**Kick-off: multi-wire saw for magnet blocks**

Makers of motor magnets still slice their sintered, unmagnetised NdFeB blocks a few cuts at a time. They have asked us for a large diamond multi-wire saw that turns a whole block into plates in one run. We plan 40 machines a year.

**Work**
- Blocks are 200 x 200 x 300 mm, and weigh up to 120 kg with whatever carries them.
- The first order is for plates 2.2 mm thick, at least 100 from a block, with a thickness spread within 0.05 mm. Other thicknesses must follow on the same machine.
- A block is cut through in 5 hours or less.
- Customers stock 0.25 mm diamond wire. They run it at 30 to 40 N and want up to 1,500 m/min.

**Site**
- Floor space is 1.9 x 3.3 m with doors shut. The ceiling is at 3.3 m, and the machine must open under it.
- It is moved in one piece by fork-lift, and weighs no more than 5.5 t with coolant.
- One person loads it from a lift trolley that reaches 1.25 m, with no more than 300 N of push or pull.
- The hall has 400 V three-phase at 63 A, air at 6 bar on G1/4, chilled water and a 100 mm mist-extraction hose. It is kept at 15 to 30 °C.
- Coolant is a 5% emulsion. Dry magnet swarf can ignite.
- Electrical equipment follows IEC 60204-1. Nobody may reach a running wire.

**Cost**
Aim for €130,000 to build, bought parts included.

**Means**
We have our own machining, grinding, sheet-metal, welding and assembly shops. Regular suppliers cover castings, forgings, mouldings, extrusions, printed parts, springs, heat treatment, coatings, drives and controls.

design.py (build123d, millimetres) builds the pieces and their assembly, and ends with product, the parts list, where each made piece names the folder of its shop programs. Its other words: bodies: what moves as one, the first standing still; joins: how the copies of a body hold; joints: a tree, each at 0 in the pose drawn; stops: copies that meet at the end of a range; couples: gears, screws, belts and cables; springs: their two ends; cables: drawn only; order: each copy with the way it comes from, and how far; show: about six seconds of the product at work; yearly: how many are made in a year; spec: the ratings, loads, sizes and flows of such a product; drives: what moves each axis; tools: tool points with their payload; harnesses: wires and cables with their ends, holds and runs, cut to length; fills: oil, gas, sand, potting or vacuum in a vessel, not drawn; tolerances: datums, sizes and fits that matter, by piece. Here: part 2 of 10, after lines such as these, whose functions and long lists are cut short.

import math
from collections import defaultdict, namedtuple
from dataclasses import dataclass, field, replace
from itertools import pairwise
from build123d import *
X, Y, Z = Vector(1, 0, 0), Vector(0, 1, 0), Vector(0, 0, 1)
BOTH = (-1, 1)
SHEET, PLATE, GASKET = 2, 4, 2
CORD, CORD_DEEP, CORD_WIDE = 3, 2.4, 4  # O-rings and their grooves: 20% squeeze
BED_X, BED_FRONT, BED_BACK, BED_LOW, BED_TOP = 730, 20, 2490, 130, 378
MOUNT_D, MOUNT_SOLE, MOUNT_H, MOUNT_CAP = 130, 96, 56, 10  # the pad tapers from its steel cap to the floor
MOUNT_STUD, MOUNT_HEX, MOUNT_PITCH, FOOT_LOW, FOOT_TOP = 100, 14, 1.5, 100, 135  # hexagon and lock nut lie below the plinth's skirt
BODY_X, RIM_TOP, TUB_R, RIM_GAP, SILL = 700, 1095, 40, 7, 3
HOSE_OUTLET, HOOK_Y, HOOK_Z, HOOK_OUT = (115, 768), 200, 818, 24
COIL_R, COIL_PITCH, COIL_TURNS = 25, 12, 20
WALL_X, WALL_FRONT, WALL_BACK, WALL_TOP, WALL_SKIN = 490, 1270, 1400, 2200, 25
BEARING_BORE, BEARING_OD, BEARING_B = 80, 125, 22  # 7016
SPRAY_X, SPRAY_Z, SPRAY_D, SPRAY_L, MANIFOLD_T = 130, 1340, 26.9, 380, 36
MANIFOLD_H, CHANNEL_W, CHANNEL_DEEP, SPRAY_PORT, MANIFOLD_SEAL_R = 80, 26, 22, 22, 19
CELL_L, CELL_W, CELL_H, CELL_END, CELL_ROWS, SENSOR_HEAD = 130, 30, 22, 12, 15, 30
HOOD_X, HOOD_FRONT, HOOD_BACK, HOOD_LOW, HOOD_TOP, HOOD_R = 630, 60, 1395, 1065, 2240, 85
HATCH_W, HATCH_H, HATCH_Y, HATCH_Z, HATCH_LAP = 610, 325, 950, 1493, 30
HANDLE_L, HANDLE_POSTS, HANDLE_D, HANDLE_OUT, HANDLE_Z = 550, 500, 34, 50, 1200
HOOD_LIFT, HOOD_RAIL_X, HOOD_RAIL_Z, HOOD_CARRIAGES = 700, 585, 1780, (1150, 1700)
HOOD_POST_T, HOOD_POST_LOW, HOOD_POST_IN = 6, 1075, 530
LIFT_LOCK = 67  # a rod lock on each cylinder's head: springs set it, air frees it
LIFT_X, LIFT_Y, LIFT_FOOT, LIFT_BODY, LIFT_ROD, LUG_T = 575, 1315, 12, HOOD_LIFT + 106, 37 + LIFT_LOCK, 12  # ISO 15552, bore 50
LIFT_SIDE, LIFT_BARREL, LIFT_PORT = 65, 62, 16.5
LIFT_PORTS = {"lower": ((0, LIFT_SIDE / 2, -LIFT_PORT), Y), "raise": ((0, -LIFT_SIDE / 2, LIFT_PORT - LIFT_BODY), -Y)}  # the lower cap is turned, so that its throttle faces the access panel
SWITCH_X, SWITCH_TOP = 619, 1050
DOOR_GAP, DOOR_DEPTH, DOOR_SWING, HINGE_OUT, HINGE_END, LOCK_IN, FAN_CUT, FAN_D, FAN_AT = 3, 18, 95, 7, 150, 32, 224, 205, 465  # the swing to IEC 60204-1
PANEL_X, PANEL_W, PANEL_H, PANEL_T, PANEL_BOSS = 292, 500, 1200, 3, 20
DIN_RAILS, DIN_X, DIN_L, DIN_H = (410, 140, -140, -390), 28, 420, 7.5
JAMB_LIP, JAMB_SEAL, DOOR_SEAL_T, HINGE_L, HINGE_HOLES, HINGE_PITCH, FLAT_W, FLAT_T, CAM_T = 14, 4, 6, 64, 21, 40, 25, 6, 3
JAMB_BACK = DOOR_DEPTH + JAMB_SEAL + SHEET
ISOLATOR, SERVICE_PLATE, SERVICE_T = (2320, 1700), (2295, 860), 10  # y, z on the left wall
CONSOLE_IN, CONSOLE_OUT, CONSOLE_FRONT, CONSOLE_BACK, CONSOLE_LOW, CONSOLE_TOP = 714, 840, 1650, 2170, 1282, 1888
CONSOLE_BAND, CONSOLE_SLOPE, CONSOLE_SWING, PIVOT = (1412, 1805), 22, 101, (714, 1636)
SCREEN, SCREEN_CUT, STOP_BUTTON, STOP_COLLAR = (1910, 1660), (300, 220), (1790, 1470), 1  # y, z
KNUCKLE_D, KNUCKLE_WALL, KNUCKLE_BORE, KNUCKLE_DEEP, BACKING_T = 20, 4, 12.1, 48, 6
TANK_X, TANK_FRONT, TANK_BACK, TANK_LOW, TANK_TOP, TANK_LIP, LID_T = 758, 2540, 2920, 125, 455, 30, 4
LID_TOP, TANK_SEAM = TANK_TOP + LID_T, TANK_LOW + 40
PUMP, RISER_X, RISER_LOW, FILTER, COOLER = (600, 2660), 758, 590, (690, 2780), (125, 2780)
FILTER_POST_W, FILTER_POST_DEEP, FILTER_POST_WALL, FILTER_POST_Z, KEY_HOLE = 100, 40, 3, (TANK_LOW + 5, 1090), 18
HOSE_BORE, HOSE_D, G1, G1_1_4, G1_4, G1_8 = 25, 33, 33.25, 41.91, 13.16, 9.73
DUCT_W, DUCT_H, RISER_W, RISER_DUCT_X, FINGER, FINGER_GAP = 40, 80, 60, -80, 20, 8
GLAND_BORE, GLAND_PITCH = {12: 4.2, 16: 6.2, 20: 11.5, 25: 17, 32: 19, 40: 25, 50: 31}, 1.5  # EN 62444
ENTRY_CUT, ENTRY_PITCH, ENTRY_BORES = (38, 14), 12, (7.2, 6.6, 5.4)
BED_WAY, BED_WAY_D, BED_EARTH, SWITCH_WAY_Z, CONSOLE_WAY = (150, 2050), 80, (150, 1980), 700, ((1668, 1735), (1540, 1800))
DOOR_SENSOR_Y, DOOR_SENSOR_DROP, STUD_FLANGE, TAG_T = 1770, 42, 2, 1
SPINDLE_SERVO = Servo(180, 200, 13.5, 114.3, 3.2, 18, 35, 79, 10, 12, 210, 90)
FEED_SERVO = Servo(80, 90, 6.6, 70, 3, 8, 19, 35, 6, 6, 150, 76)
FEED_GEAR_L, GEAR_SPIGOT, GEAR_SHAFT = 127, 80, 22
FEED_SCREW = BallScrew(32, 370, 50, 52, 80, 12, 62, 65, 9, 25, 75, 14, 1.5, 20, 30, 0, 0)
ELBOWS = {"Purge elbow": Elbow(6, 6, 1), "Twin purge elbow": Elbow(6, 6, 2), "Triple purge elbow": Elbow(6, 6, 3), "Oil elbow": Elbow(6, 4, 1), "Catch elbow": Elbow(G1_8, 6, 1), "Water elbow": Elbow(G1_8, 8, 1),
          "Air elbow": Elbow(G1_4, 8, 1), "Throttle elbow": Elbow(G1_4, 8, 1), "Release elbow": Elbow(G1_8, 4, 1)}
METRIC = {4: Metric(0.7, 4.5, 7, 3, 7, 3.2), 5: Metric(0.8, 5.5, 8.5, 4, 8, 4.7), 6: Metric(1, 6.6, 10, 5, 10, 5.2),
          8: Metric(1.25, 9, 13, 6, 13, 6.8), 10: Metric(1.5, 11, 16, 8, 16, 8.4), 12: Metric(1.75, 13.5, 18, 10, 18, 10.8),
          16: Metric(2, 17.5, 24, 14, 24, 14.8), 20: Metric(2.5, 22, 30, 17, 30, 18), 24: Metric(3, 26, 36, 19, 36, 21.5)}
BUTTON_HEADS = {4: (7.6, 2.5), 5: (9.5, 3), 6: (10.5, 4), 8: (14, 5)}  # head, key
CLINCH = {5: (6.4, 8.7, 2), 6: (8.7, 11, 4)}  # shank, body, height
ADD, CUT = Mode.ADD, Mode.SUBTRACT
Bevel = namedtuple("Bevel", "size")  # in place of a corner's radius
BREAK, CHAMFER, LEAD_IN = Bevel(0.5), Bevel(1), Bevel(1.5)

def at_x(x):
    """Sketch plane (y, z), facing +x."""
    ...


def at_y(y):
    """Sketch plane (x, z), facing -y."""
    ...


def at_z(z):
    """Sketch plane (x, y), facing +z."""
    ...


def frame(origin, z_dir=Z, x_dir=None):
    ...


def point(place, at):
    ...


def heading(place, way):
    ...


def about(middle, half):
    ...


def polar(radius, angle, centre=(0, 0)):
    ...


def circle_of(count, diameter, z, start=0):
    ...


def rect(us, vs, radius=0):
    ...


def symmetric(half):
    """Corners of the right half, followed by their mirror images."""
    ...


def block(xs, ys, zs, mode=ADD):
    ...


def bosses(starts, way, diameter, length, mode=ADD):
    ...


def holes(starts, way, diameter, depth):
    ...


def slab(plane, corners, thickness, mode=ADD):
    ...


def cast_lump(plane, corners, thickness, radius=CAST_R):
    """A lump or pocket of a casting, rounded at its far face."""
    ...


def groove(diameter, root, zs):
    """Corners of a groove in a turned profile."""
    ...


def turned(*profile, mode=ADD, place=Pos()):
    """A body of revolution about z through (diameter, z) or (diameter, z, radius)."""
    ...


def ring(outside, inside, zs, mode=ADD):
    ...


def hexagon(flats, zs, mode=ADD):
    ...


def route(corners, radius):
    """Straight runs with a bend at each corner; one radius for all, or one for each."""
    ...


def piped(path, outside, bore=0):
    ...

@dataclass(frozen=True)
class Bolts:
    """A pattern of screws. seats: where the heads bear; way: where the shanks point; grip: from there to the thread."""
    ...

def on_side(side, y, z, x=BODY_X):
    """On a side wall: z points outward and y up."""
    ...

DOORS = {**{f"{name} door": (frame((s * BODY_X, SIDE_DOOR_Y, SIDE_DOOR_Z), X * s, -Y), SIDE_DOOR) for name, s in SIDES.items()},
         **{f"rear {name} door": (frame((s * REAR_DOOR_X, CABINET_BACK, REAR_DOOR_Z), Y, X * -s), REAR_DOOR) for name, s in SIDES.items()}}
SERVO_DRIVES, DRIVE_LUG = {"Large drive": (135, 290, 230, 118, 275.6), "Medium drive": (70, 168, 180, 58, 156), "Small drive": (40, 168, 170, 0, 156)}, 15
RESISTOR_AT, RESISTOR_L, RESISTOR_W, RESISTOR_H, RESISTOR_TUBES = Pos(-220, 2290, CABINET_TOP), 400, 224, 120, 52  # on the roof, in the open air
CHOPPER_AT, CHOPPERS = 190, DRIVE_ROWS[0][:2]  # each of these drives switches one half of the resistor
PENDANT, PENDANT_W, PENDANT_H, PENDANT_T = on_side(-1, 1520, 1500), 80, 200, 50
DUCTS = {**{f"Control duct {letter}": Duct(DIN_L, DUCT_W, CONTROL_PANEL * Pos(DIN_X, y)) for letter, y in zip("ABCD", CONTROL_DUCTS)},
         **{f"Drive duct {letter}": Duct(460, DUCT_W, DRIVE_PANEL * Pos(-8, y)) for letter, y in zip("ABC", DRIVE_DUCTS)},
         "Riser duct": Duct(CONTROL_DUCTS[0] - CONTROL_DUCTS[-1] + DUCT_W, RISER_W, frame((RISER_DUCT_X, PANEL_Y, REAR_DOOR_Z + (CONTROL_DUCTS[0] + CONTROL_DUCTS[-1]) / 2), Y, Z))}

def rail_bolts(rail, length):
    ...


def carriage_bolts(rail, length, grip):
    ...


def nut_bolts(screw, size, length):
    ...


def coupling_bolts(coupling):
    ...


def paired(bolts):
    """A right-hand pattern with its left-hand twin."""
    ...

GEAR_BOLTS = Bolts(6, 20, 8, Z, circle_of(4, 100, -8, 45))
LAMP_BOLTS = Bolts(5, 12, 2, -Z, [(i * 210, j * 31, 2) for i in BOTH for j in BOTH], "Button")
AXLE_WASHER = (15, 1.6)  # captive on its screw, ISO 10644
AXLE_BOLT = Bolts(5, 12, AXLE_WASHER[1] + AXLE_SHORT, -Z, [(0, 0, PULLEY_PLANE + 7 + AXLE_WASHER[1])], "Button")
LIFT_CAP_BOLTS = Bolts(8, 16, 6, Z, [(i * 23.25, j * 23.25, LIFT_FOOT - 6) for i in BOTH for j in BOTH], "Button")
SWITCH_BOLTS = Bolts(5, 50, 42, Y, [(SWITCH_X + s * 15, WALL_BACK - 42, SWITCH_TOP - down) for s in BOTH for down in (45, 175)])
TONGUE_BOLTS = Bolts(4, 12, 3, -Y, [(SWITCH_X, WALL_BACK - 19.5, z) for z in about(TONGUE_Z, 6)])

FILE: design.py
HATCH_STUDS = Bolts(5, 16, 2 * SHEET + GASKET, -Z, [(x, s * (HATCH_H - HATCH_LAP) / 2, SHEET + GASKET) for x in (-280, 0, 280) for s in BOTH])
HANDLE_BOLTS = paired(Bolts(8, 16, SHEET, -Y, [(HANDLE_POSTS / 2, HOOD_FRONT + SHEET, HANDLE_Z)], "Button"))
HINGE_BOLTS = {-1: Bolts(5, 12, 5 + SHEET, -Z, [(-HINGE_HOLES, j * HINGE_PITCH / 2, 5) for j in BOTH], "Button"),  # through the wall into a bar behind it
               1: Bolts(5, 8, SHEET, Z, [(HINGE_HOLES, j * HINGE_PITCH / 2, -SHEET) for j in BOTH], "Button")}  # from inside the door into its leaf
CAM_BOLT = Bolts(5, 8, CAM_T, Z, [(0, 0, -JAMB_BACK - CAM_T)], "Button")
GUARD_LOCK_BOLTS = Bolts(5, 12, PLATE, -Z, [(s * 30, 0, 0) for s in BOTH], "Button")
GUARD_TONGUE_BOLTS = Bolts(5, 8, SHEET, -Z, [(s * 10, 0, JAMB_BACK) for s in BOTH], "Button")
ISOLATOR_BOLTS = Bolts(4, 20, 8 + SHEET, -Z, [(i * 24, j * 24, 8) for i in BOTH for j in BOTH])
PANEL_BOLTS = Bolts(8, 16, PANEL_T, -Z, [(i * (PANEL_W / 2 - 20), j * (PANEL_H / 2 - 20), 0) for i in BOTH for j in BOTH], "Button")
DIN_BOLTS = Bolts(5, 12, 1, -Z, [(s * (DIN_L / 2 - 12), 0, 1) for s in BOTH], "Button")
RESISTOR_BOLTS = Bolts(5, 12, 2 * SHEET, -Z, [(s * (RESISTOR_L / 2 + 12), 0, SHEET) for s in BOTH], "Button")
SERVO_DRIVE_BOLTS = {name: Bolts(5 if width > 100 else 4, 12, 3, -Z, [(x, j * along / 2, 3) for x in sorted({-across / 2, across / 2}) for j in BOTH], "Button" if width > 100 else "Socket")
                     for name, (width, _, _, across, along) in SERVO_DRIVES.items()}
AIR_SET, AIR_VALVES, LUBE_PUMP = frame((0, 320, SERVICE_T), Y, X), Pos(0, 130, SERVICE_T), frame((0, -380, SERVICE_T), Y, X)
VALVE_BOLTS = Bolts(5, 16, 8, -Z, [(i * 84, j * 30, 8) for i in BOTH for j in BOTH])
EARTH_BOLT = Bolts(8, 16, TAG_T, -Z, [(*BED_EARTH, BED_TOP + TAG_T)], "Button")
AIR_SET_BOLTS = Bolts(5, 12, 4, Y, [(0, -4, s * 24) for s in BOTH], "Button")
LUBE_BOLTS = Bolts(6, 12, 6, Y, [(s * 98.5, -6, 142) for s in BOTH], "Button")
SERVICE_BOLTS = [AIR_SET_BOLTS.moved(AIR_SET), VALVE_BOLTS.moved(AIR_VALVES), LUBE_BOLTS.moved(LUBE_PUMP)]
PIVOT_BOLTS = Bolts(6, 20, SHEET + BACKING_T, X, [(BODY_X - PIVOT[0] - SHEET - BACKING_T, 0, z) for z in (35, 60)])
PIVOT_BLOCKS = [frame((*PIVOT, CONSOLE_BAND[0] - 2.5), -Z, X), frame((*PIVOT, CONSOLE_BAND[1] + 0.5), Z, X)]
CONSOLE_BOLTS = Bolts(5, 12, 2 * SHEET, X, [(CONSOLE_IN - SHEET, y, z) for y in (CONSOLE_FRONT + 60, CONSOLE_BACK - 60) for z in (CONSOLE_LOW + 16, CONSOLE_TOP - 16)], "Button")
SCREEN_FRAME = on_side(1, *SCREEN, CONSOLE_OUT)
SCREEN_STUDS = Bolts(5, 12, SHEET, -Z, [(i * 110, j * (SCREEN_CUT[1] / 2 + 10), 0) for i in BOTH for j in BOTH])
CONSOLE_BUFFER = (CONSOLE_IN - SHEET, CONSOLE_BACK - 20, 1585)
LID_BOLTS = Bolts(6, 12, LID_T + SHEET, -Z, [(x, y, LID_TOP) for x in (-700, 0, 460) for y in (TANK_FRONT + 17, TANK_BACK - 17)], "Button")
PUMP_BOLTS = Bolts(6, 16, 10, -Z, circle_of(4, 160, 10, 45))
SEPARATOR_BOLTS = Bolts(6, 12, 4, -Z, [(i * 150, j * 90, 4) for i in BOTH for j in BOTH], "Button")
STRAP_BOLTS = Bolts(6, 12, SHEET, -Z, [(0, s * 75, SHEET) for s in BOTH], "Button")
FILTER_BOLTS = Bolts(8, 16, FILTER_POST_WALL, -Y, [(FILTER[0], TANK_BACK + FILTER_POST_WALL, z) for z in (930, 1050)], "Button")


def hinges(opening):
    return [Pos(0, s * (opening[1] / 2 - HINGE_END)) for s in BOTH]


def wall_hinge_bolts(door):
    place, opening = DOORS[door]
    return HINGE_BOLTS[-1].moved(*[place * hinge for hinge in hinges(opening)])


# ---------------------------------------------------------------- Standard parts
def make_socket_screw(size, length):
    head, lead = METRIC[size].head, 0.1 * size
    with BuildPart() as screw:
        turned((0, -length), (size - 2 * lead, -length), (size, lead - length), (size, 0), (head, 0), (head, size - lead), (head - 2 * lead, size), (0, size))
        hexagon(METRIC[size].key, (0.45 * size, size), CUT)
    return screw.part


def make_button_screw(size, length):
    (head, key), height = BUTTON_HEADS[size], 0.55 * size
    with BuildPart() as screw:
        turned((0, -length), (size, -length), (size, 0), (head, 0), (head, 0.15 * height), (0.85 * head, 0.55 * height), (1.25 * key, height), (0, height))
        hexagon(key, (0.3 * height, height), CUT)
    return screw.part


def make_axle_screw():
    with BuildPart() as screw:
        add(make_button_screw(AXLE_BOLT.size, AXLE_BOLT.length))
        ring(AXLE_WASHER[0], 0, (-AXLE_WASHER[1], 0))
    return screw.part


def make_set_screw():
    with BuildPart() as screw:
        turned((0, -10), (4.8, -10), (6, -9.4), (6, 0), (0, 0))
        hexagon(3, (-3.5, 0), CUT)
    return screw.part


def make_nut(size, height=None):
    with BuildPart() as nut:
        hexagon(METRIC[size].flats, (0, height or METRIC[size].nut))
        Hole(size / 2)
    return nut.part


def make_flange_nut(size, height, flange, flange_t):
    """Self-locking, with a nylon insert."""
    flats, body = METRIC[size].flats, flange_t + METRIC[size].nut
    with BuildPart() as nut:
        ring(flange, 0, (0, flange_t))
        hexagon(flats, (flange_t, body))
        turned((0, body), (flats - 2, body), (flats - 2, height, 2.5), (0, height))
        Hole(size / 2)
    return nut.part


def make_clinch_nut(size):
    shank, body, height = CLINCH[size]
    with BuildPart() as nut:
        turned((size, -0.9), (shank, -0.9), (shank, 0), (body, 0), (body, height), (size, height))
    return nut.part


def make_ring(outside, inside, length):
    """A washer, sleeve or stud."""
    with BuildPart() as part:
        ring(outside, inside, (0, length))
    return part.part


def make_pin(diameter, length):
    with BuildPart() as pin:
        turned((0, 0), (diameter, 0, Bevel(0.1 * diameter)), (diameter, length, Bevel(0.1 * diameter)), (0, length))
    return pin.part


def make_o_ring(bore):
    with BuildPart() as seal:
        Torus((bore + CORD) / 2, CORD / 2)
    return seal.part


def make_manifold_seal():
    """An O-ring, as it lies in its oval groove."""
    with BuildSketch() as track:
        SlotCenterToCenter(2 * SPRAY_X, 2 * MANIFOLD_SEAL_R)
    with BuildPart() as seal:
        piped(track.sketch.wire(), CORD)
    return seal.part


def make_band_clamp(bore):
    """Worm-drive clamp, DIN 3017: a band of 9 x 0.6, and a screw in a housing of the same strip."""
    worm = frame((bore / 2 + 3.8, 0, 0), -Y, Z)
    with BuildPart() as clamp:
        ring(bore + 1.2, bore, about(0, 4.5))
        turned((0, -7), (7.2, -7), (7.2, 7), (6, 7), (6, -6.4), (4.5, -6.4), (4.5, 8), (0, 8), place=worm)
        slab(Plane(worm).offset(8), [polar(4, 60 * k) for k in range(6)], 3.5)
        slab(Plane(worm).offset(9), rect(about(0, 4), about(0, 0.6)), 2.5, CUT)
    return clamp.part


def make_screw_plug():
    """DIN 908, G1."""
    with BuildPart() as plug:
        turned((0, -16), (G1, -16, LEAD_IN), (G1, 0), (39, 0), (39, 5, BREAK), (0, 5))
        hexagon(17, (-6, 5), CUT)
    return plug.part


def make_lock_nut(size, outside, face, height, slot, deep):
    with BuildPart() as nut:
        turned((size, 0), (face, 0), (outside, (outside - face) / 2), (outside, height), (size, height))
        with PolarLocations(outside / 2, 3, 60):
            Box(2 * deep, slot, 3 * height, mode=CUT)
    return nut.part


def make_buffer(diameter, height, stud, length):
    with BuildPart() as buffer:
        turned((0, -length), (stud, -length), (stud, 0), (diameter, 0), (diameter, height, 2), (0, height))
    return buffer.part


def make_mount_cup():
    """The steel cap, with the seat of the stud."""
    with BuildPart() as cup:
        turned((20, 0), (MOUNT_D, 0, LEAD_IN), (MOUNT_D, -MOUNT_CAP), (20, -MOUNT_CAP))
    return cup.part


def make_mount_pad():
    """A rubber cone, vulcanised under the cap."""
    with BuildPart() as pad:
        turned((0, -MOUNT_H), (MOUNT_SOLE, -MOUNT_H, 14), (MOUNT_D, -MOUNT_CAP), (0, -MOUNT_CAP))
    return pad.part


def make_mount_stud():
    """It swivels in the cup, and is turned by its hexagon to level the bed."""
    with BuildPart() as stud:
        turned((0, -MOUNT_CAP), (20, -MOUNT_CAP), (20, MOUNT_STUD, LEAD_IN), (0, MOUNT_STUD))
        hexagon(METRIC[20].flats, (0, MOUNT_HEX))
    return stud.part


# ---------------------------------------------------------------- Bought drive parts
def make_bearing_outer():
    """Angular contact bearing 7016; its back lies on z = 0."""
    with BuildPart() as outer:
        turned((107.7, 0), (BEARING_OD - 2, 0), (BEARING_OD, 1), (BEARING_OD, BEARING_B - 1), (BEARING_OD - 2, BEARING_B), (115.7, BEARING_B), (115.7, 4.4, 3), (107.7, 4.4))
    return outer.part


def make_bearing_inner():
    with BuildPart() as inner:
        turned((BEARING_BORE, 0, CHAMFER), (94.7, 0), (94.7, BEARING_B), (BEARING_BORE, BEARING_B, CHAMFER))
        turned((94, 4.5), (115.6, 4.5, 6), (115.6, 17.5, 6), (94, 17.5))  # the room of balls and cage
    return inner.part


def make_shaft_seal():
    with BuildPart() as seal:
        turned((95, 0), (110, 0), (110, 12), (104.5, 12), (104.5, 3.4), (97.5, 3.4), (98.5, 11.4), (95.5, 11.4), (90, 8.6), (95, 3.4))
    return seal.part


def servo_sockets(servo):
    """Thread, pins, mouth and way out of the power and the encoder socket; the large motor's are angled to its rear."""
    if servo == SPINDLE_SERVO:
        return [(thread, pins, (x, servo.square / 2 + 18, 40 - servo.length), -Z) for thread, pins, x in ((23, 6, 20), (17, 8, -20))]
    return [(thread, pins, (x, servo.square / 2 + 15, 0.6 * servo.encoder - servo.length), Y) for thread, pins, x in ((17, 6, 11), (12, 8, -11))]


def make_servo_case(servo):
    body = servo.length - 0.3 * servo.encoder
    with BuildPart() as case:
        block(about(0, servo.square / 2), about(0, servo.square / 2), (-body, 0))
        chamfer(case.edges().filter_by(Axis.Z), 0.06 * servo.square)
        holes(circle_of(4, servo.circle, -servo.flange, 45), -Z, 2 * servo.hole, body)  # room for the screws
        holes(circle_of(4, servo.circle, 0, 45), -Z, servo.hole, servo.flange)
        slab(at_z(-servo.length), rect(about(0, servo.encoder / 2), about(0, servo.encoder / 2), 0.45 * servo.encoder), 0.3 * servo.encoder)
        ring(servo.spigot, 0, (0, servo.spigot_h))
        for thread, _, (x, y, z), out in servo_sockets(servo):
            bosses([(x, y, z)], -out, thread, 24)
            if servo == SPINDLE_SERVO:
                slab(at_z(z + 18), rect(about(x, 13), (servo.square / 2 - 8, y + 13), 6), 26)
        ring(servo.shaft + 0.2, 0, (-0.8 * servo.length, servo.spigot_h), CUT)
    return case.part


def make_servo_shaft(servo):
    with BuildPart() as shaft:
        turned((0, -0.75 * servo.length), (servo.shaft, -0.75 * servo.length), (servo.shaft, servo.reach - 1), (servo.shaft - 2, servo.reach), (0, servo.reach))
        block(about(0, servo.key / 2), (0, servo.shaft / 2 + 0.4 * servo.key), (0.28 * servo.reach, 0.88 * servo.reach))
        holes([(0, 0, servo.reach)], -Z, servo.tap, 2 * servo.tap)
    return shaft.part


def make_gearbox_case(length):
    with BuildPart() as case:
        for zs in ((-8, 0), (-length, 21 - length)):
            block(about(0, 45), about(0, 45), zs)
        chamfer(case.edges().filter_by(Axis.Z), 4.5)
        turned((0, -length), (86.8, -length), (86.8, 0), (GEAR_SPIGOT, 0), (GEAR_SPIGOT, 10), (0, 10))
        turned((0, -length), (70, -length), (70, 5 - length), (27, 5 - length), (27, 7.9 - length), (34.3, 7.9 - length), (34.3, 43 - length), (GEAR_SHAFT + 0.2, 43 - length), (GEAR_SHAFT + 0.2, 10), (0, 10), mode=CUT)
        GEAR_BOLTS.clear()
        holes(circle_of(4, FEED_SERVO.circle, -length, 45), Z, 6, 12)
    return case.part


def make_gearbox_shaft(length):
    with BuildPart() as shaft:
        turned((0, 43.2 - length), (GEAR_SHAFT, 43.2 - length), (GEAR_SHAFT, 47), (GEAR_SHAFT - 2, 48), (8, 48), (8, 32), (0, 32))
        block(about(0, 3), (5, GEAR_SHAFT / 2 + 2.1), (16, 44))
    return shaft.part


def make_gearbox_hub():
    """The keyed hub for the motor's shaft; z = 0 is the motor's flange."""
    with BuildPart() as hub:
        turned((FEED_SERVO.shaft, 8), (34.1, 8), (34.1, 42.7), (0, 42.7), (0, 41), (FEED_SERVO.shaft, 41))
        block(about(0, 3), (0, 12.3), (8, 41), CUT)
    return hub.part


def make_coupling(sizes):
    """Bellows coupling with clamp hubs: the plain bore starts at z = 0."""
    outside, length, hub, plain_bore, keyed_bore, key = sizes[:6]
    wave = (length - 2 * hub) / 4
    with BuildPart() as coupling:
        turned((plain_bore, 0), (outside, 0), (outside, length), (keyed_bore, length), (keyed_bore, length - hub), (0.6 * outside, length - hub), (0.6 * outside, hub), (plain_bore, hub))
        for k in range(4):
            ring(outside, 0.7 * outside, about(hub + (k + 0.5) * wave, wave / 4), CUT)
        block(about(0, key / 2), (0, keyed_bore / 2 + 0.45 * key), (length - hub, length), CUT)
        for zs in ((0, hub), (length - hub, length)):
            block(about(0, 0.5), (-outside, 0), zs, CUT)
        coupling_bolts(sizes).clear(outside)
        coupling_bolts(sizes).tap(through=outside)
    return coupling.part


def rail_section(rail, play):
    w, n, h = rail.width / 2 + play, rail.waist / 2 + play, rail.height
    return symmetric([(w, -play), (w, 0.45 * h), (n, 0.58 * h), (n, 0.68 * h), (w, 0.8 * h), (w, 0.95 * h + play), (w - 0.05 * h, h + play)])


def make_rail(rail, from_below=False):
    bolts = rail_bolts(rail, 0)
    with BuildPart() as bar:
        slab(at_x(-rail.length / 2), rail_section(rail, 0), rail.length)
        if from_below:
            holes(bolts.along(bolts.grip), Z, rail.screw, 2 * rail.screw)
        else:
            holes(bolts.seats, -Z, rail.hole, rail.height)
            holes(bolts.seats, Z, rail.head, rail.sink)
    return bar.part


def make_carriage(rail):
    with BuildPart() as carriage:
        block(about(0, rail.steel / 2), about(0, rail.body / 2), (rail.gap, rail.top))
        block(about(0, rail.steel / 2), about(0, rail.block_w / 2), (rail.top - rail.flange, rail.top))
        block(about(0, rail.block_l / 2), about(0, rail.body / 2 - 0.5), (rail.gap, rail.top - 1.5))  # end caps with wipers
        block((rail.block_l / 2, rail.block_l / 2 + rail.oiler), about(0, rail.body / 2 - 1.5), (rail.gap, rail.top - 2.5))  # oil reservoir, whose wicks wet the raceways
        slab(at_x(-rail.block_l / 2), rail_section(rail, 0.05), rail.block_l + rail.oiler, CUT)
        holes(carriage_bolts(rail, 0, 0).seats, -Z, rail.tap, rail.deep)
    return carriage.part


def make_ball_screw(screw):
    end = -screw.journal_l - screw.end_l
    with BuildPart() as spindle:
        turned((0, end), (screw.end, end), (screw.end, -screw.journal_l), (screw.journal, -screw.journal_l), (screw.journal, 0), (screw.d, 0), (screw.d, screw.thread), (0, screw.thread))
        if screw.tail:
            ring(screw.tail, 0, (screw.thread, screw.thread + screw.tail_l))
    return spindle.part


def oil_port(screw):
    """In the rim of the feed nut's flange, and in the face of the traverse nut's."""
    return (0, screw.flats / 2, -6) if screw == FEED_SCREW else (0, screw.flats / 2 - 5, -screw.flange)


def make_ball_nut(screw):
    """The flange seats on z = 0, the body rises above it."""
    with BuildPart() as nut:
        ring(screw.flange_d, 0, (-screw.flange, 0))
        block(about(0, screw.flange_d), about(0, screw.flats / 2), (-screw.flange, 0), Mode.INTERSECT)
        ring(screw.nut_d, 0, (0, screw.nut_l - screw.flange))
        holes(nut_bolts(screw, 0, 0).seats, Z, screw.hole, screw.flange)
        _, radius, _ = port = oil_port(screw)
        holes([port], -Y if screw == FEED_SCREW else Z, 6, 6)
        holes([(0, radius, -6)], -Y, 3, radius)
        Hole(screw.d / 2 + 0.2)
    return nut.part


def make_feed_support():
    """FK25; z = 0 is the screw's shoulder."""
    with BuildPart() as housing:
        ring(98, 0, (-59, -32))
        block(about(0, 39.5), about(0, 39.5), (-59, -32), Mode.INTERSECT)
        ring(63, 0, (-32, -2))
        holes(circle_of(4, 80, -59, 45), Z, 9, 27)
        Hole(19.05)
    return housing.part


def make_support_block(zs, bore, bolts, cover=0):
    """BK12 or BF12; the foot looks to -y."""
    with BuildPart() as housing:
        slab(at_z(zs[0]), symmetric([(30, -25), (30, 10), (17.5, 10), (17.5, 18)]), zs[1] - zs[0])
        if cover:
            block(about(0, 16.5), about(0, 16.5), (zs[0] - cover, zs[0]))
        bolts.clear()
        ring(bore, 0, (zs[0] - cover, zs[1]), CUT)
    return housing.part


def make_support_bearing():
    with BuildPart() as bearing:
        Cylinder(13, 8)
        chamfer(bearing.edges(), 0.4)
        with Locations((0, 0, 4), (0, 0, -4)):
            Torus(9, 1.28, mode=CUT)
        Hole(5)
    return bearing.part


def make_pulley_bearing_outer():
    with BuildPart() as outer:
        turned((21, 0), (30, 0), (30, 14), (21, 14), (21, 12), (25, 12), (25, 2), (21, 2))
    return outer.part


def make_pulley_bearing_inner():
    with BuildPart() as inner:
        turned((10, 0), (20.9, 0), (20.9, 2.05), (24.9, 2.05), (24.9, 11.95), (20.9, 11.95), (20.9, 14), (10, 14))
    return inner.part


CELL_HOLES = [(x, s * CELL_ROWS / 2, 0) for x in (CELL_END, CELL_L - CELL_END) for s in BOTH]


def make_load_cell():
    with BuildPart() as cell:
        block((0, CELL_L), about(0, CELL_W / 2), (0, CELL_H))
        holes(CELL_HOLES, Z, 6, CELL_H)
        slab(at_y(CELL_W / 2), rect(about(CELL_L / 2, 35), about(CELL_H / 2, 6.6), 6), CELL_W, CUT)
    return cell.part


SENSOR_LEAD = (-13, 0, 4)


def t_slot(foot):
    return symmetric([(2.6, 0), (2.6, -2), (foot / 2, -2), (foot / 2, -4.2)])


def make_piston_sensor():
    """Clips into a cylinder's T-slot from above."""
    with BuildPart() as sensor:
        slab(at_x(-13), t_slot(6.3), 26)
        block((SENSOR_LEAD[0], -3), about(0, 2.6), (0, SENSOR_LEAD[2] + 3))
    return sensor.part


RELEASE_PORT = (-18, LIFT_BARREL / 2, LIFT_LOCK / 2)


def make_lift_cylinder():
    """The front cap's face lies on z = 0."""
    with BuildPart() as body:
        for z in (-33, -LIFT_BODY):
            slab(at_z(z), rect(about(0, LIFT_SIDE / 2), about(0, LIFT_SIDE / 2), 6.5), 33)
        slab(at_z(33 - LIFT_BODY), rect(about(0, LIFT_BARREL / 2), about(0, LIFT_BARREL / 2), 8), LIFT_BODY - 66)
        slab(at_z(33 - LIFT_BODY), [(-LIFT_BARREL / 2 - z, y) for y, z in t_slot(6.4)], LIFT_BODY - 66, CUT)
        slab(at_z(0), rect(about(0, LIFT_BARREL / 2), about(0, LIFT_BARREL / 2), 4), LIFT_LOCK)
        ring(40, 0, (-LIFT_BODY - 4, LIFT_LOCK + 27))
        holes([RELEASE_PORT], -Y, G1_8, 8)
        turned((0, 33 - LIFT_BODY), (50, 33 - LIFT_BODY), (50, -33), (20.2, -33), (20.2, LIFT_ROD), (0, LIFT_ROD), mode=CUT)
        holes([(x, y, -LIFT_BODY) for x, y, _ in LIFT_CAP_BOLTS.seats], Z, 8, 16)
        for at, out in LIFT_PORTS.values():
            holes([at], -out, G1_4, 10)
    return body.part

def make_lift_rod():
    piston = (33.1 - LIFT_BODY, -33.1 - HOOD_LIFT)
    with BuildPart() as rod:
        turned((0, piston[0]), (49.8, piston[0]), (49.8, piston[1]), (20, piston[1]), (20, LIFT_ROD), (16, LIFT_ROD), (16, LIFT_ROD + 32), (0, LIFT_ROD + 32))
    return rod.part


# ---------------------------------------------------------------- Bought fittings
def make_handle():
    with BuildPart() as handle:
        bosses([(-HANDLE_L / 2, -HANDLE_OUT, 0)], X, HANDLE_D, HANDLE_L)
        fillet(handle.edges().filter_by(GeomType.CIRCLE), 4)
        for s in BOTH:
            slab(at_y(0), rect(about(s * HANDLE_POSTS / 2, 16), about(0, 13), 6), HANDLE_OUT)
        holes([(s * HANDLE_POSTS / 2, 0, 0) for s in BOTH], -Y, 8, 18)
    return handle.part


def make_flush_pull():
    with BuildPart() as pull:
        slab(at_z(0), rect(about(0, 24), about(0, 60), 6), 2)
        block(about(0, 19), about(0, 55), (-18, 0))
        for s in BOTH:  # snap hooks
            slab(at_y(20), [(s * 19, -SHEET), (s * 19.6, -SHEET), (s * 19, -10)], 40)
        slab(at_z(-16), rect(about(0, 17.5), about(0, 53.5), 3), 18, CUT)
    return pull.part


def make_air_coupler():
    with BuildPart() as coupler:
        turned((0, -16), (G1_4, -16), (G1_4, 0), (18, 0), (18, 9), (24, 9), (24, 23), (20, 26), (0, 26))
        hexagon(22, (0, 6))
        Hole(3.7)
    return coupler.part


COLLET = 0.75  # mouth of a push-in fitting over its tube's size, with the claws relaxed


def make_hose_union():
    with BuildPart() as union:
        turned((0, -16), (G1_4, -16), (G1_4, 0), (14, 0), (14, 10), (0, 10))
        hexagon(17, (0, 4))
        turned((0, -16), (COLLET * 8, -16), (COLLET * 8, -5), (5, -5), (5, 1), (8, 1), (8, 10), (0, 10), mode=CUT)
    return union.part


def elbow_mouths(elbow):
    return [(2.5 * elbow.tube + 6, 0, (k + 1) * (elbow.tube + 7)) for k in range(elbow.mouths)]


def make_elbow(name):
    """Push-in elbow; its tubes leave along x."""
    (thread, tube, _), mouths = ELBOWS[name], elbow_mouths(ELBOWS[name])
    (reach, _, high), body = mouths[-1], tube + 6.8
    with BuildPart() as elbow:
        turned((0, -5), (thread, -5, BREAK), (thread, 4), (body, 4), (body, high + body / 2 + 1, 1), (0, high + body / 2 + 1))
        hexagon(max(10, round(thread) + 1), (0, 4))
        bosses([(0, 0, z) for _, _, z in mouths], X, tube + 6, reach - 2.5)
        bosses(mouths, -X, tube + 4, 3)
        holes(mouths, -X, COLLET * tube, reach - 4)
        holes(mouths, -X, tube / 2 - 0.5, reach)
        ring(tube / 2, 0, (-5, high + 2), CUT)
    return elbow.part


TEE_MOUTHS = {s: (s * 22, 0, -27) for s in BOTH}


def make_coupler_tee():
    """Screws on a coupler's stub."""
    with BuildPart() as tee:
        ring(16, 0, (-35, -18))
        hexagon(17, (-18, -8))
        bosses([TEE_MOUTHS[-1]], X, 14, 2 * TEE_MOUTHS[1][0])
        turned((0, -8), (G1_4, -8), (G1_4, -16), (6, -16), (6, -27), (0, -27), mode=CUT)
        holes([TEE_MOUTHS[-1]], X, COLLET * 8, 2 * TEE_MOUTHS[1][0])
    return tee.part


VALVE_HALF, VALVE_LEVELS = (75, 45), (18, 40)
VALVE_PORTS = {"raise": (-60, 8), "lower": (-40, 8), "engage": (-18, 6), "withdraw": (0, 6), "purge": (22, 6), "release": (42, 4)}  # place and tube of each twin outlet
VALVE_INLET, VALVE_THROUGH, VALVE_SOCKET = (62, VALVE_HALF[1], 30), (62, -VALVE_HALF[1], 30), (-VALVE_HALF[0] - 10, 0, 40)


def make_valve_terminal():
    (x, y), high = VALVE_HALF, 56
    with BuildPart() as terminal:
        slab(at_z(0), rect(about(0, x + 18), about(0, y - 5), 4), VALVE_BOLTS.grip)
        slab(at_z(0), rect(about(0, x), about(0, y), 3), high)
        for middle in (-50, -9, 22):  # valves for hood, catches and purge, with their coils
            slab(at_x(middle - 9), symmetric([(58, high), (58, high + 34, 3), (34, high + 34), (34, high + 28)]), 18)
        bosses([(56, -20, high)], Z, 24, 36)  # knob of the purge regulator
        bosses([(-29.5, s * 20, high) for s in BOTH], Z, 20, 36)  # sealed regulators for the hood's balancing and lowering pressures
        bosses([(56, 20, high)], Z, 16, 30)  # silencer
        bosses([VALVE_SOCKET], X, 12, 12)
        for at, tube in VALVE_PORTS.values():
            holes([(at, -y, z) for z in VALVE_LEVELS], Y, COLLET * tube, 16)
        holes([VALVE_THROUGH], Y, COLLET * 8, 2 * y)
        VALVE_BOLTS.clear()
    return terminal.part


def gland_height(size):
    return size / 2 + 10


def make_gland(size, snap=False, bore=0):
    """Its seal is drawn closed on the cables. The snap-in kind locks behind 2 mm sheet."""
    bore = bore or GLAND_BORE[size]
    barb = [(size, -7), (size + 1, -SHEET), (size, -SHEET)] if snap else []
    with BuildPart() as gland:
        turned((0, -9), (size, -9, BREAK), *barb, (size, 7), (size + 2, 7), (size + 2, gland_height(size), 4), (0, gland_height(size)))
        hexagon(size + 4, (0, 5))
        turned((0, -9), (size - 4, -9), (size - 4, 2), (bore, 6), (bore, gland_height(size)), (0, gland_height(size)), mode=CUT)
    return gland.part


def make_entry_plate():
    x, y = (size / 2 for size in ENTRY_CUT)
    with BuildPart() as plate:
        slab(at_z(0), rect(about(0, x + 3), about(0, y + 3), 5), 3)
        slab(at_z(-SHEET), rect(about(0, x), about(0, y), 3), SHEET)
        slab(at_z(-SHEET - 1), rect(about(0, x + 0.5), about(0, y + 0.5), 3), 1)
        for k, bore in enumerate(ENTRY_BORES):
            holes([((1 - k) * ENTRY_PITCH, 0, 3)], -Z, bore, 6)
    return plate.part


def make_earth_stud():
    """Weld stud M6 x 16; the ring tag lies on its flange."""
    with BuildPart() as earth:
        turned((0, 0), (14, 0), (14, STUD_FLANGE), (6, STUD_FLANGE), (6, STUD_FLANGE + 16, BREAK), (0, STUD_FLANGE + 16))
    return earth.part


def make_duct(name):
    """Slotted, with its cover on; a finger is broken out wherever wires leave it."""
    length, width, _ = DUCTS[name]
    with BuildPart() as duct:
        block(about(0, length / 2), about(0, width / 2), (0, DUCT_H))
        block(about(0, length / 2), about(0, width / 2 - 2), (2, DUCT_H - 2), CUT)
        with Locations((0, 0, DUCT_H / 2 + 1)), GridLocations(FINGER, 1, length // FINGER - 1, 1):
            Box(FINGER_GAP, width, DUCT_H - 14, mode=CUT)
        for x, side in sorted(DUCT_TAPS[name]):
            block(about(x, (FINGER + FINGER_GAP) / 2), (0, side * width), (8, DUCT_H - 6), CUT)
    return duct.part


def make_panel_nut(size, flats, height=5):
    with BuildPart() as nut:
        hexagon(flats, (0, height))
        Hole(size / 2)
    return nut.part


GUN_FRAME = Pos(BODY_X + 42, HOOK_Y, 738) * Rot(0, 11, 0)


def make_blow_gun():
    """The inlet lies on z = 0, the grip rises along z."""
    with BuildPart() as gun:
        slab(at_y(11), [(-13, 0, 3), (13, 0, 3), (11, 60, 80), (15, 100, 4), (-3, 108, 6), (-14, 70, 60)], 22)
        slab(at_y(5), [(10, 92), (19, 70, 20), (21, 25), (17, 25), (15, 68, 15), (10, 78)], 10)  # trigger
        holes([(0, 0, 0)], Z, 8, 12)
    return gun.part


def make_gun_nozzle():
    with BuildPart() as nozzle:
        piped(route([(5, 0, 95), (9, 0, 113), (32, 0, 160), (42, 0, 166)], 12), 6, 3)
        add(make_blow_gun(), mode=CUT)
    return nozzle.part


def make_gun_eye():
    """The gun's hanging eye, level as it lies on the hook."""
    with BuildPart() as eye:
        slab(Plane(GUN_FRAME.inverse() * Pos(BODY_X + HOOK_OUT, HOOK_Y, HOOK_Z + 4.5)), rect((-9, 30), about(0, 9), 6), 3)
        holes([point(GUN_FRAME.inverse(), (BODY_X + HOOK_OUT - 1.5, HOOK_Y, HOOK_Z))], heading(GUN_FRAME.inverse(), Z), 9, 12)
        add(make_blow_gun(), mode=CUT)
    return eye.part


def make_coiled_hose():
    """From the wall union a straight tail hangs down; the coil rises from it to the gun."""
    coil, union = Pos(BODY_X + 72, 158, 462) * Rot(0, -6.5, 0), Vector(BODY_X + 1, *HOSE_OUTLET)
    inlet, up = GUN_FRAME.position, heading(GUN_FRAME, Z)
    loops = [point(coil, (*polar(COIL_R * math.sqrt(2), 90 * k - 45), COIL_PITCH * k / 4)) for k in range(4 * COIL_TURNS + 2)]
    corners = [union, union + X * 21, union + (24, 6, -312), *loops, inlet - up * 28, inlet + up * 12]
    with BuildPart() as hose:
        piped(route(corners, [11, 36, *[COIL_R - 1] * len(loops), 16]), 8, 5)
    return hose.part


SWITCH_SOCKET = (SWITCH_X, WALL_BACK - 21, SWITCH_TOP - 202)


def make_hood_switch():
    with BuildPart() as switch:
        slab(at_y(WALL_BACK), rect(about(SWITCH_X, 20), (SWITCH_TOP - 190, SWITCH_TOP), 2), 42)
        block(about(SWITCH_X, 8.3), about(WALL_BACK - 21, 1.8), (SWITCH_TOP - 30, SWITCH_TOP), CUT)
        SWITCH_BOLTS.clear()
        bosses([SWITCH_SOCKET], Z, 12, 12)
    return switch.part


def make_switch_tongue():
    with BuildPart() as tongue:
        block(about(SWITCH_X, 8), about(WALL_BACK - 21, 1.5), (SWITCH_TOP - 28, HOOD_POST_LOW + 26))
        TONGUE_BOLTS.clear()
    return tongue.part


def make_beacon_base():
    with BuildPart() as base:
        turned((0, -18), (22, -18), (22, 0), (48, 0), (48, 38), (0, 38))
    return base.part


def make_beacon_lens():
    with BuildPart() as lens:
        turned((0, 38), (46, 38), (42, 80, 16), (0, 80))
    return lens.part


def make_hinge_leaf(side):
    """side -1: the wall's leaf with the outer knuckles and pin; 1: the door's leaf, whose heel comes down on the wall at the end of the swing."""
    heel, half, end, knuckle = 14, 7, HINGE_L / 2, HINGE_L / 2 - 10.1
    shut = Pos(0, 0, HINGE_OUT) * Rot(0, DOOR_SWING, 0) * Pos(0, 0, -HINGE_OUT)
    with BuildPart() as leaf:
        slab(at_y(end), [(side * 7.5, 0), (side * 30, 0), (side * 30, 9, 3), (side * 7.5, 9)], HINGE_L)
        for y, length in ((-end, knuckle), (end - knuckle, knuckle)) if side < 0 else ((-10, 20),):
            bosses([(0, y, HINGE_OUT)], Y, 13, length)
            block((0, side * 8), (y, y + length), (1, HINGE_OUT))
        if side < 0:
            bosses([(0, -end, HINGE_OUT)], Y, 6, HINGE_L)
            block((-heel - 1, -7), about(0, half + 0.5), (0, 9), CUT)
            HINGE_BOLTS[side].clear(counterbore=5)
        else:
            slab(Plane(shut * at_y(half).location), [(-2, 0), (-heel, 0), (-heel, 5, 2), (0, 12)], 2 * half)
            holes([(0, -end, HINGE_OUT)], Y, 6.1, HINGE_L)
            holes(HINGE_BOLTS[side].along(SHEET), Z, HINGE_BOLTS[side].size, 7.5)
    return leaf.part


def make_lock_body():
    with BuildPart() as body:
        turned((12.1, 0.1 - JAMB_BACK), (17, 0.1 - JAMB_BACK), (17, -9), (19, -9), (19, 0), (28, 0), (25, 4), (16.1, 4), (16.1, 1), (12.1, 1))
    return body.part


LOCK_END = 0.1 - JAMB_BACK - CAM_T


def make_lock_insert():
    with BuildPart() as insert:
        turned((0, -JAMB_BACK), (12, -JAMB_BACK), (12, 1), (16, 1), (16, 4), (0, 4))
        block(about(0, 3.5), about(0, 3.5), (LOCK_END, -JAMB_BACK))
        block(about(0, 5), about(0, 1), (1, 4), CUT)
        holes([(0, 0, LOCK_END)], Z, 5, 10)
    return insert.part


def make_lock_cam():
    """It goes behind the jamb, inside the seal; the ramps on its flanks draw the door in."""
    face, ramp = -JAMB_BACK, DOOR_SEAL_T - JAMB_SEAL + 0.4
    with BuildPart() as cam:
        slab(at_z(face - CAM_T), rect((-9, LOCK_IN - 6), about(0, 9), 4), CAM_T)
        block(about(0, 3.5), about(0, 3.5), (face - CAM_T, face), CUT)
        for s in BOTH:
            slab(at_x(12), [(s * 3, face), (s * 9, face), (s * 9, face - ramp)], LOCK_IN, CUT)
    return cam.part


GUARD_LOCK_DEEP = 30
GUARD_LOCK_SOCKET = (0, 0, -PLATE - GUARD_LOCK_DEEP - 12)


def make_guard_lock():
    """A spring keeps the tongue locked in until the solenoid is fed."""
    with BuildPart() as lock:
        slab(at_z(-PLATE - GUARD_LOCK_DEEP), rect(about(0, 45), about(0, 30), 4), GUARD_LOCK_DEEP)
        block(about(0, 14), about(0, 2.5), (-28, -PLATE), CUT)
        bosses([GUARD_LOCK_SOCKET], Z, 12, 12)
        GUARD_LOCK_BOLTS.tap()
    return lock.part


def make_guard_tongue():
    foot = JAMB_BACK - SHEET
    with BuildPart() as tongue:
        slab(at_z(foot - 12), rect(about(0, 17), about(0, 8), 3), 12)
        block(about(0, 8), about(0, 1.5), (-26, foot - 12))
        GUARD_TONGUE_BOLTS.tap()
    return tongue.part


def make_fan_filter(depth):
    with BuildPart() as fan:
        slab(at_z(0), rect(about(0, 127.5), about(0, 127.5), 8), 25)
        block(about(0, FAN_CUT / 2), about(0, FAN_CUT / 2), (-18, 0))
        for s in BOTH:  # snap hooks
            slab(at_y(40), [(s * FAN_CUT / 2, -SHEET), (s * (FAN_CUT / 2 + 0.6), -SHEET), (s * FAN_CUT / 2, -10)], 80)
        ring(FAN_D, 0, (-depth, 0))
        for k in range(-4, 5):
            block(about(0, 108), about(24 * k, 7), (8, 25), CUT)
        ring(FAN_D - 10, 0, (-depth, 4), CUT)  # up to the filter mat
    return fan.part


SCREEN_SOCKETS = [(x, 0.5 - SCREEN_CUT[1] / 2, -40) for x in (-25, 25)]  # supply, network


def make_touch_panel():
    with BuildPart() as housing:
        slab(at_z(0), rect(about(0, SCREEN_CUT[0] / 2 + 20), about(0, SCREEN_CUT[1] / 2 + 20), 4), 6)
        block(about(0, SCREEN_CUT[0] / 2 - 0.5), about(0, SCREEN_CUT[1] / 2 - 0.5), (-60, 0))
        block(about(0, 132), about(0, 83), (4.5, 6), CUT)
        with Locations(SCREEN_SOCKETS):
            Box(16, 6, 16, mode=CUT)
        bosses(SCREEN_STUDS.seats, -Z, SCREEN_STUDS.size, SCREEN_STUDS.length)
    return housing.part


def make_touch_screen():
    with BuildPart() as screen:
        block(about(0, 130.5), about(0, 81.5), (4.5, 5.7))
    return screen.part


LAMP_END = (270, 0, 32)


def make_work_lamp():
    with BuildPart() as lamp:
        bosses([LAMP_END], -X, 40, 2 * LAMP_END[0])
        for s in BOTH:
            block(about(s * 210, 10), about(0, 38), (0, 2))
            block(about(s * 210, 10), about(0, 10), (0, 20))
        LAMP_BOLTS.clear()
    return lamp.part


POLE, ISOLATOR_LATCH, ISOLATOR_TERMINALS = 17.8, (-34, -30), {s: (0, s * 42, -60) for s in BOTH}


def make_isolator():
    with BuildPart() as body:
        slab(at_z(0), rect(about(0, 32), about(0, 32), 5), 8)
        turned((0, -70), (20, -70, CHAMFER), *groove(20, 18.8, ISOLATOR_LATCH), (20, -14), (22, -14), (22, 0), (0, 0))
        holes([(0, 0, 8)], -Z, 10.1, 8)
        ISOLATOR_BOLTS.clear()
    return body.part


def make_isolator_contacts():
    """Three poles with neutral and earth terminals; the block latches on the operator's neck, and four screws through the wall take its torque."""
    with BuildPart() as contacts:
        slab(at_z(-90), rect(about(0, 2.5 * POLE), about(0, ISOLATOR_TERMINALS[1][1]), 2), 65)
        bosses(ISOLATOR_BOLTS.along(ISOLATOR_BOLTS.grip), -Z, 12, 25 - SHEET)
        ISOLATOR_BOLTS.tap()
        turned((0, -70), (20, -70), *groove(20, 18.8, ISOLATOR_LATCH), (20, -25), (0, -25), mode=CUT)
        with Locations(*ISOLATOR_TERMINALS.values()), GridLocations(POLE, 1, 5, 1):
            Box(8, 6, 8, mode=CUT)
    return contacts.part


def make_isolator_knob():
    with BuildPart() as knob:
        turned((0, 0.1), (10, 0.1), (10, 8.1), (44, 8.1), (44, 14), (0, 14))
        slab(at_z(14), rect(about(0, 6), about(0, 26), 4), 18)
    return knob.part


def drive_sockets(name):
    """Supply, control and bus are on top, motor and encoder underneath: what plugs in, and where."""
    width, height, depth = SERVO_DRIVES[name][:3]
    top, large = height / 2 - DRIVE_LUG, name == "Large drive"
    return {"supply": ("ferrule", (0, top, 66)), "control": ("ferrule", (0, top, 86)), "bus in": ("RJ45", (0, top, 115)), "bus out": ("RJ45", (0, top, 140)),
            **({"chopper": ("ferrule", (0, top, CHOPPER_AT))} if large else {}),
            "motor": ("ferrule" if large else "pluggable 5.08 6", (-35 * large, -top, depth - 30)), "encoder": ("D-sub 9", (0, -top, depth - 30 - 25 * (not large)))}


def make_servo_drive(name):
    width, height, depth = SERVO_DRIVES[name][:3]
    with BuildPart() as drive:
        block(about(0, width / 2), about(0, height / 2), (0, 3))
        block(about(0, width / 2), about(0, height / 2 - DRIVE_LUG), (0, depth))
        with Locations((0, 0, 30)), GridLocations(width / 8, 1, 7, 1):
            Box(width / 14, height, 50, mode=CUT)  # air ways between the fins
        with Locations([at for _, at in drive_sockets(name).values()]):
            Box(32, 6, 14, mode=CUT)
        with Locations(drive_sockets(name)["supply"][1]):
            Box(width / 2, 6, 2 * LEVEL, mode=CUT)  # twin terminals
        block(about(0, 15), about(0.25 * height, 10), (depth - 1, depth), CUT)  # display
        SERVO_DRIVE_BOLTS[name].clear()
    return drive.part


RESISTOR_LEADS, RESISTOR_SWITCH = [(RESISTOR_L / 2, y, 100) for y in (35, 95)], (RESISTOR_L / 2, -35, 70)


def make_braking_resistor():
    """Two pairs of wound tubes in a slotted cage; air passes between its floor and the roof. A thermal switch lies on the tubes."""
    x, y, floor = RESISTOR_L / 2, RESISTOR_W / 2, 25
    with BuildPart() as resistor:
        block(about(0, x), about(0, y), (0, RESISTOR_H))
        block(about(0, x - SHEET), about(0, y), (0, floor), CUT)
        block((SHEET - x, x - 50), about(0, y - SHEET), (floor + SHEET, RESISTOR_H - SHEET), CUT)  # the rest is the terminal box
        with Locations((-25, 0, RESISTOR_H - 45)), GridLocations(24, 1, 13, 1):
            Box(8, RESISTOR_W, 60, mode=CUT)
        with Locations((-25, 0, RESISTOR_H)), GridLocations(24, 1, 13, 1):
            Box(8, RESISTOR_W - 30, 4 * SHEET, mode=CUT)
        bosses([(-x, (k - 1.5) * RESISTOR_TUBES, 72) for k in range(4)], X, 36, RESISTOR_L)
        for s in BOTH:
            block((s * x, s * (x + 24)), about(0, y), (0, SHEET))
        RESISTOR_BOLTS.clear()
    return resistor.part


PENDANT_STOP, PENDANT_LEAD = (0, 62, PENDANT_T), (0, -PENDANT_H / 2 - 25, PENDANT_T / 2)


def make_pendant():
    """With its key at set-up and the enabling switch held half down, the wire is jogged at a creep behind shut guards, and the table behind open ones too."""
    with BuildPart() as pendant:
        add(cast_lump(at_z(0), rect(about(0, PENDANT_W / 2), about(0, PENDANT_H / 2), 16), PENDANT_T, 6))
        bosses([PENDANT_STOP, (0, 5, PENDANT_T)], Z, BEZEL_D, BEZEL_H)
        holes([Vector(PENDANT_STOP) + Z], Z, OPERATORS["Stop"].stem + 0.3, BEZEL_H)
        slab(at_x(-1), rect(about(5, 11), (PENDANT_T, PENDANT_T + 34), 6), 2)  # key
        bosses([(s * 17, -45, PENDANT_T) for s in BOTH], Z, 20, 3)  # jog keys
        slab(at_x(PENDANT_W / 2), rect(about(0, 30), about(PENDANT_T / 2, 11), 8), 6)  # enabling switch
        bosses([PENDANT_LEAD], Y, 14, 25)
    return pendant.part


def make_din_rail():
    """Top-hat rail 35 x 7.5, EN 60715."""
    with BuildPart() as rail:
        slab(at_x(-DIN_L / 2), symmetric([(13.5, 0), (13.5, 6.5), (17.5, 6.5), (17.5, DIN_H), (12.5, DIN_H), (12.5, 1)]), DIN_L)
        DIN_BOLTS.clear()
    return rail.part


Device = namedtuple("Device", "width height depth nose shoulder pitch levels", defaults=[1])
BREAKER, LEVEL = Device(3 * POLE, 85, 68, 45, 44, POLE), 10
DEVICES = {"Main breaker": BREAKER, "Drive breaker": BREAKER._replace(levels=2), "Axis breaker": BREAKER, "Pump breaker": BREAKER, "Separator breaker": BREAKER, "Control breaker": BREAKER._replace(width=2 * POLE),
           "Drive contactor": Device(55, 114, 130, 68, 91, 16, 2), "Pump contactor": Device(45, 58, 73, 35, 51, 9, 2), "Power supply": Device(85, 125, 128, 110, 100, 7.6),
           "Circuit protector": Device(27, 90, 70, 45, 55, 5, 3), "Controller": Device(130, 100, 70, 50, 48, 5), "Signal module": Device(70, 100, 70, 50, 48, 5),
           "Analogue module": Device(45, 100, 70, 50, 48, 3.8), "Safety relay": Device(90, 100, 115, 80, 85, 6, 3), "Power terminals": Device(110, 90, 52, 45, 50, 11, 3),
           "Wire-break relay": Device(35, 100, 70, 50, 48, 6), "Signal terminals": Device(268, 90, 62, 40, 50, 6.2, 3), "Outlet terminals": Device(130, 48, 42, 33, 32, 6.2)}


def wire_entry(device, side):
    return Vector(0, side * device.height / 2, 0.55 * device.shoulder)


def make_rail_device(name):
    """A device that snaps on the 35 mm rail, whose face is z = 0."""
    width, height, depth, nose, shoulder, _, levels = DEVICES[name]
    with BuildPart() as case:
        slab(at_x(-width / 2), symmetric([(17.6, 0), (17.6, -1.05), (17, -1.05), (17.6, -5), (height / 2, -5), (height / 2, shoulder), (nose / 2, shoulder), (nose / 2, depth)]), width)
        with Locations([wire_entry(DEVICES[name], s) for s in BOTH]):
            Box(width - 4, 6, levels * LEVEL - 2, mode=CUT)
    return case.part


def make_drain_plug():
    with BuildPart() as plug:
        ring(G1, 0, (-42, 18))
        hexagon(44, (-64, -42))
    return plug.part


# ---------------------------------------------------------------- Bought coolant parts
PUMP_PORT, PUMP_ENTRY, SEPARATOR_ENTRY, TRANSMITTER_H, FLOAT_H = (95, 0, 37), (52, -85, 162), (-55, -144, 195), 52, 36
FILTER_BARB = (FILTER[0] - 5, PUMP[1])
COOLER_STUBS = [(i * 125, j * 25, 78) for i in BOTH for j in BOTH]
COOLER_Y, COOLER_TOP = COOLER[1] + 25, LID_TOP + 88


def make_coolant_pump():
    with BuildPart() as pump:
        turned((54, -270), (136, -270), (136, -214), (70, -214), (70, 0), (180, 0), (180, 10), (100, 10), (100, 74), (138, 74), (138, 290, 8), (0, 290), (0, -260), (54, -260))
        block(about(0, 32), (-105, -61), about(162, 32))  # terminal box, with its gland
        bosses([PUMP_ENTRY], -X, 20, 22)
        bosses([PUMP_PORT], -X, 52, PUMP_PORT[0])
        holes([PUMP_PORT], -X, G1_1_4, 15)
        holes([PUMP_PORT], -X, 28, PUMP_PORT[0])
        ring(32, 0, (-270, 54), CUT)
        PUMP_BOLTS.clear()
    return pump.part


def make_pump_elbow():
    """A union nut holds the hose's barb on its riser."""
    x, z = RISER_X - PUMP[0], PUMP_PORT[2]
    top = RISER_LOW - LID_TOP - z
    with BuildPart() as elbow:
        turned((0, -24), (38, -24, 8), (38, top - 34), (46, top - 34, LEAD_IN), (46, top - 8, 4), (HOSE_D, top - 8), (HOSE_D, top), (HOSE_BORE, top), (HOSE_BORE, top + 35), (0, top + 35), place=Pos(x, 0, z))
        bosses([(PUMP_PORT[0] - 14, 0, z)], X, G1_1_4, 20)
        bosses([PUMP_PORT], X, 34, x - PUMP_PORT[0])
        holes([(x, 0, z)], -X, 24, x - PUMP_PORT[0] + 14)
        holes([(x, 0, z - 14)], Z, 20, top + 50)
    return elbow.part
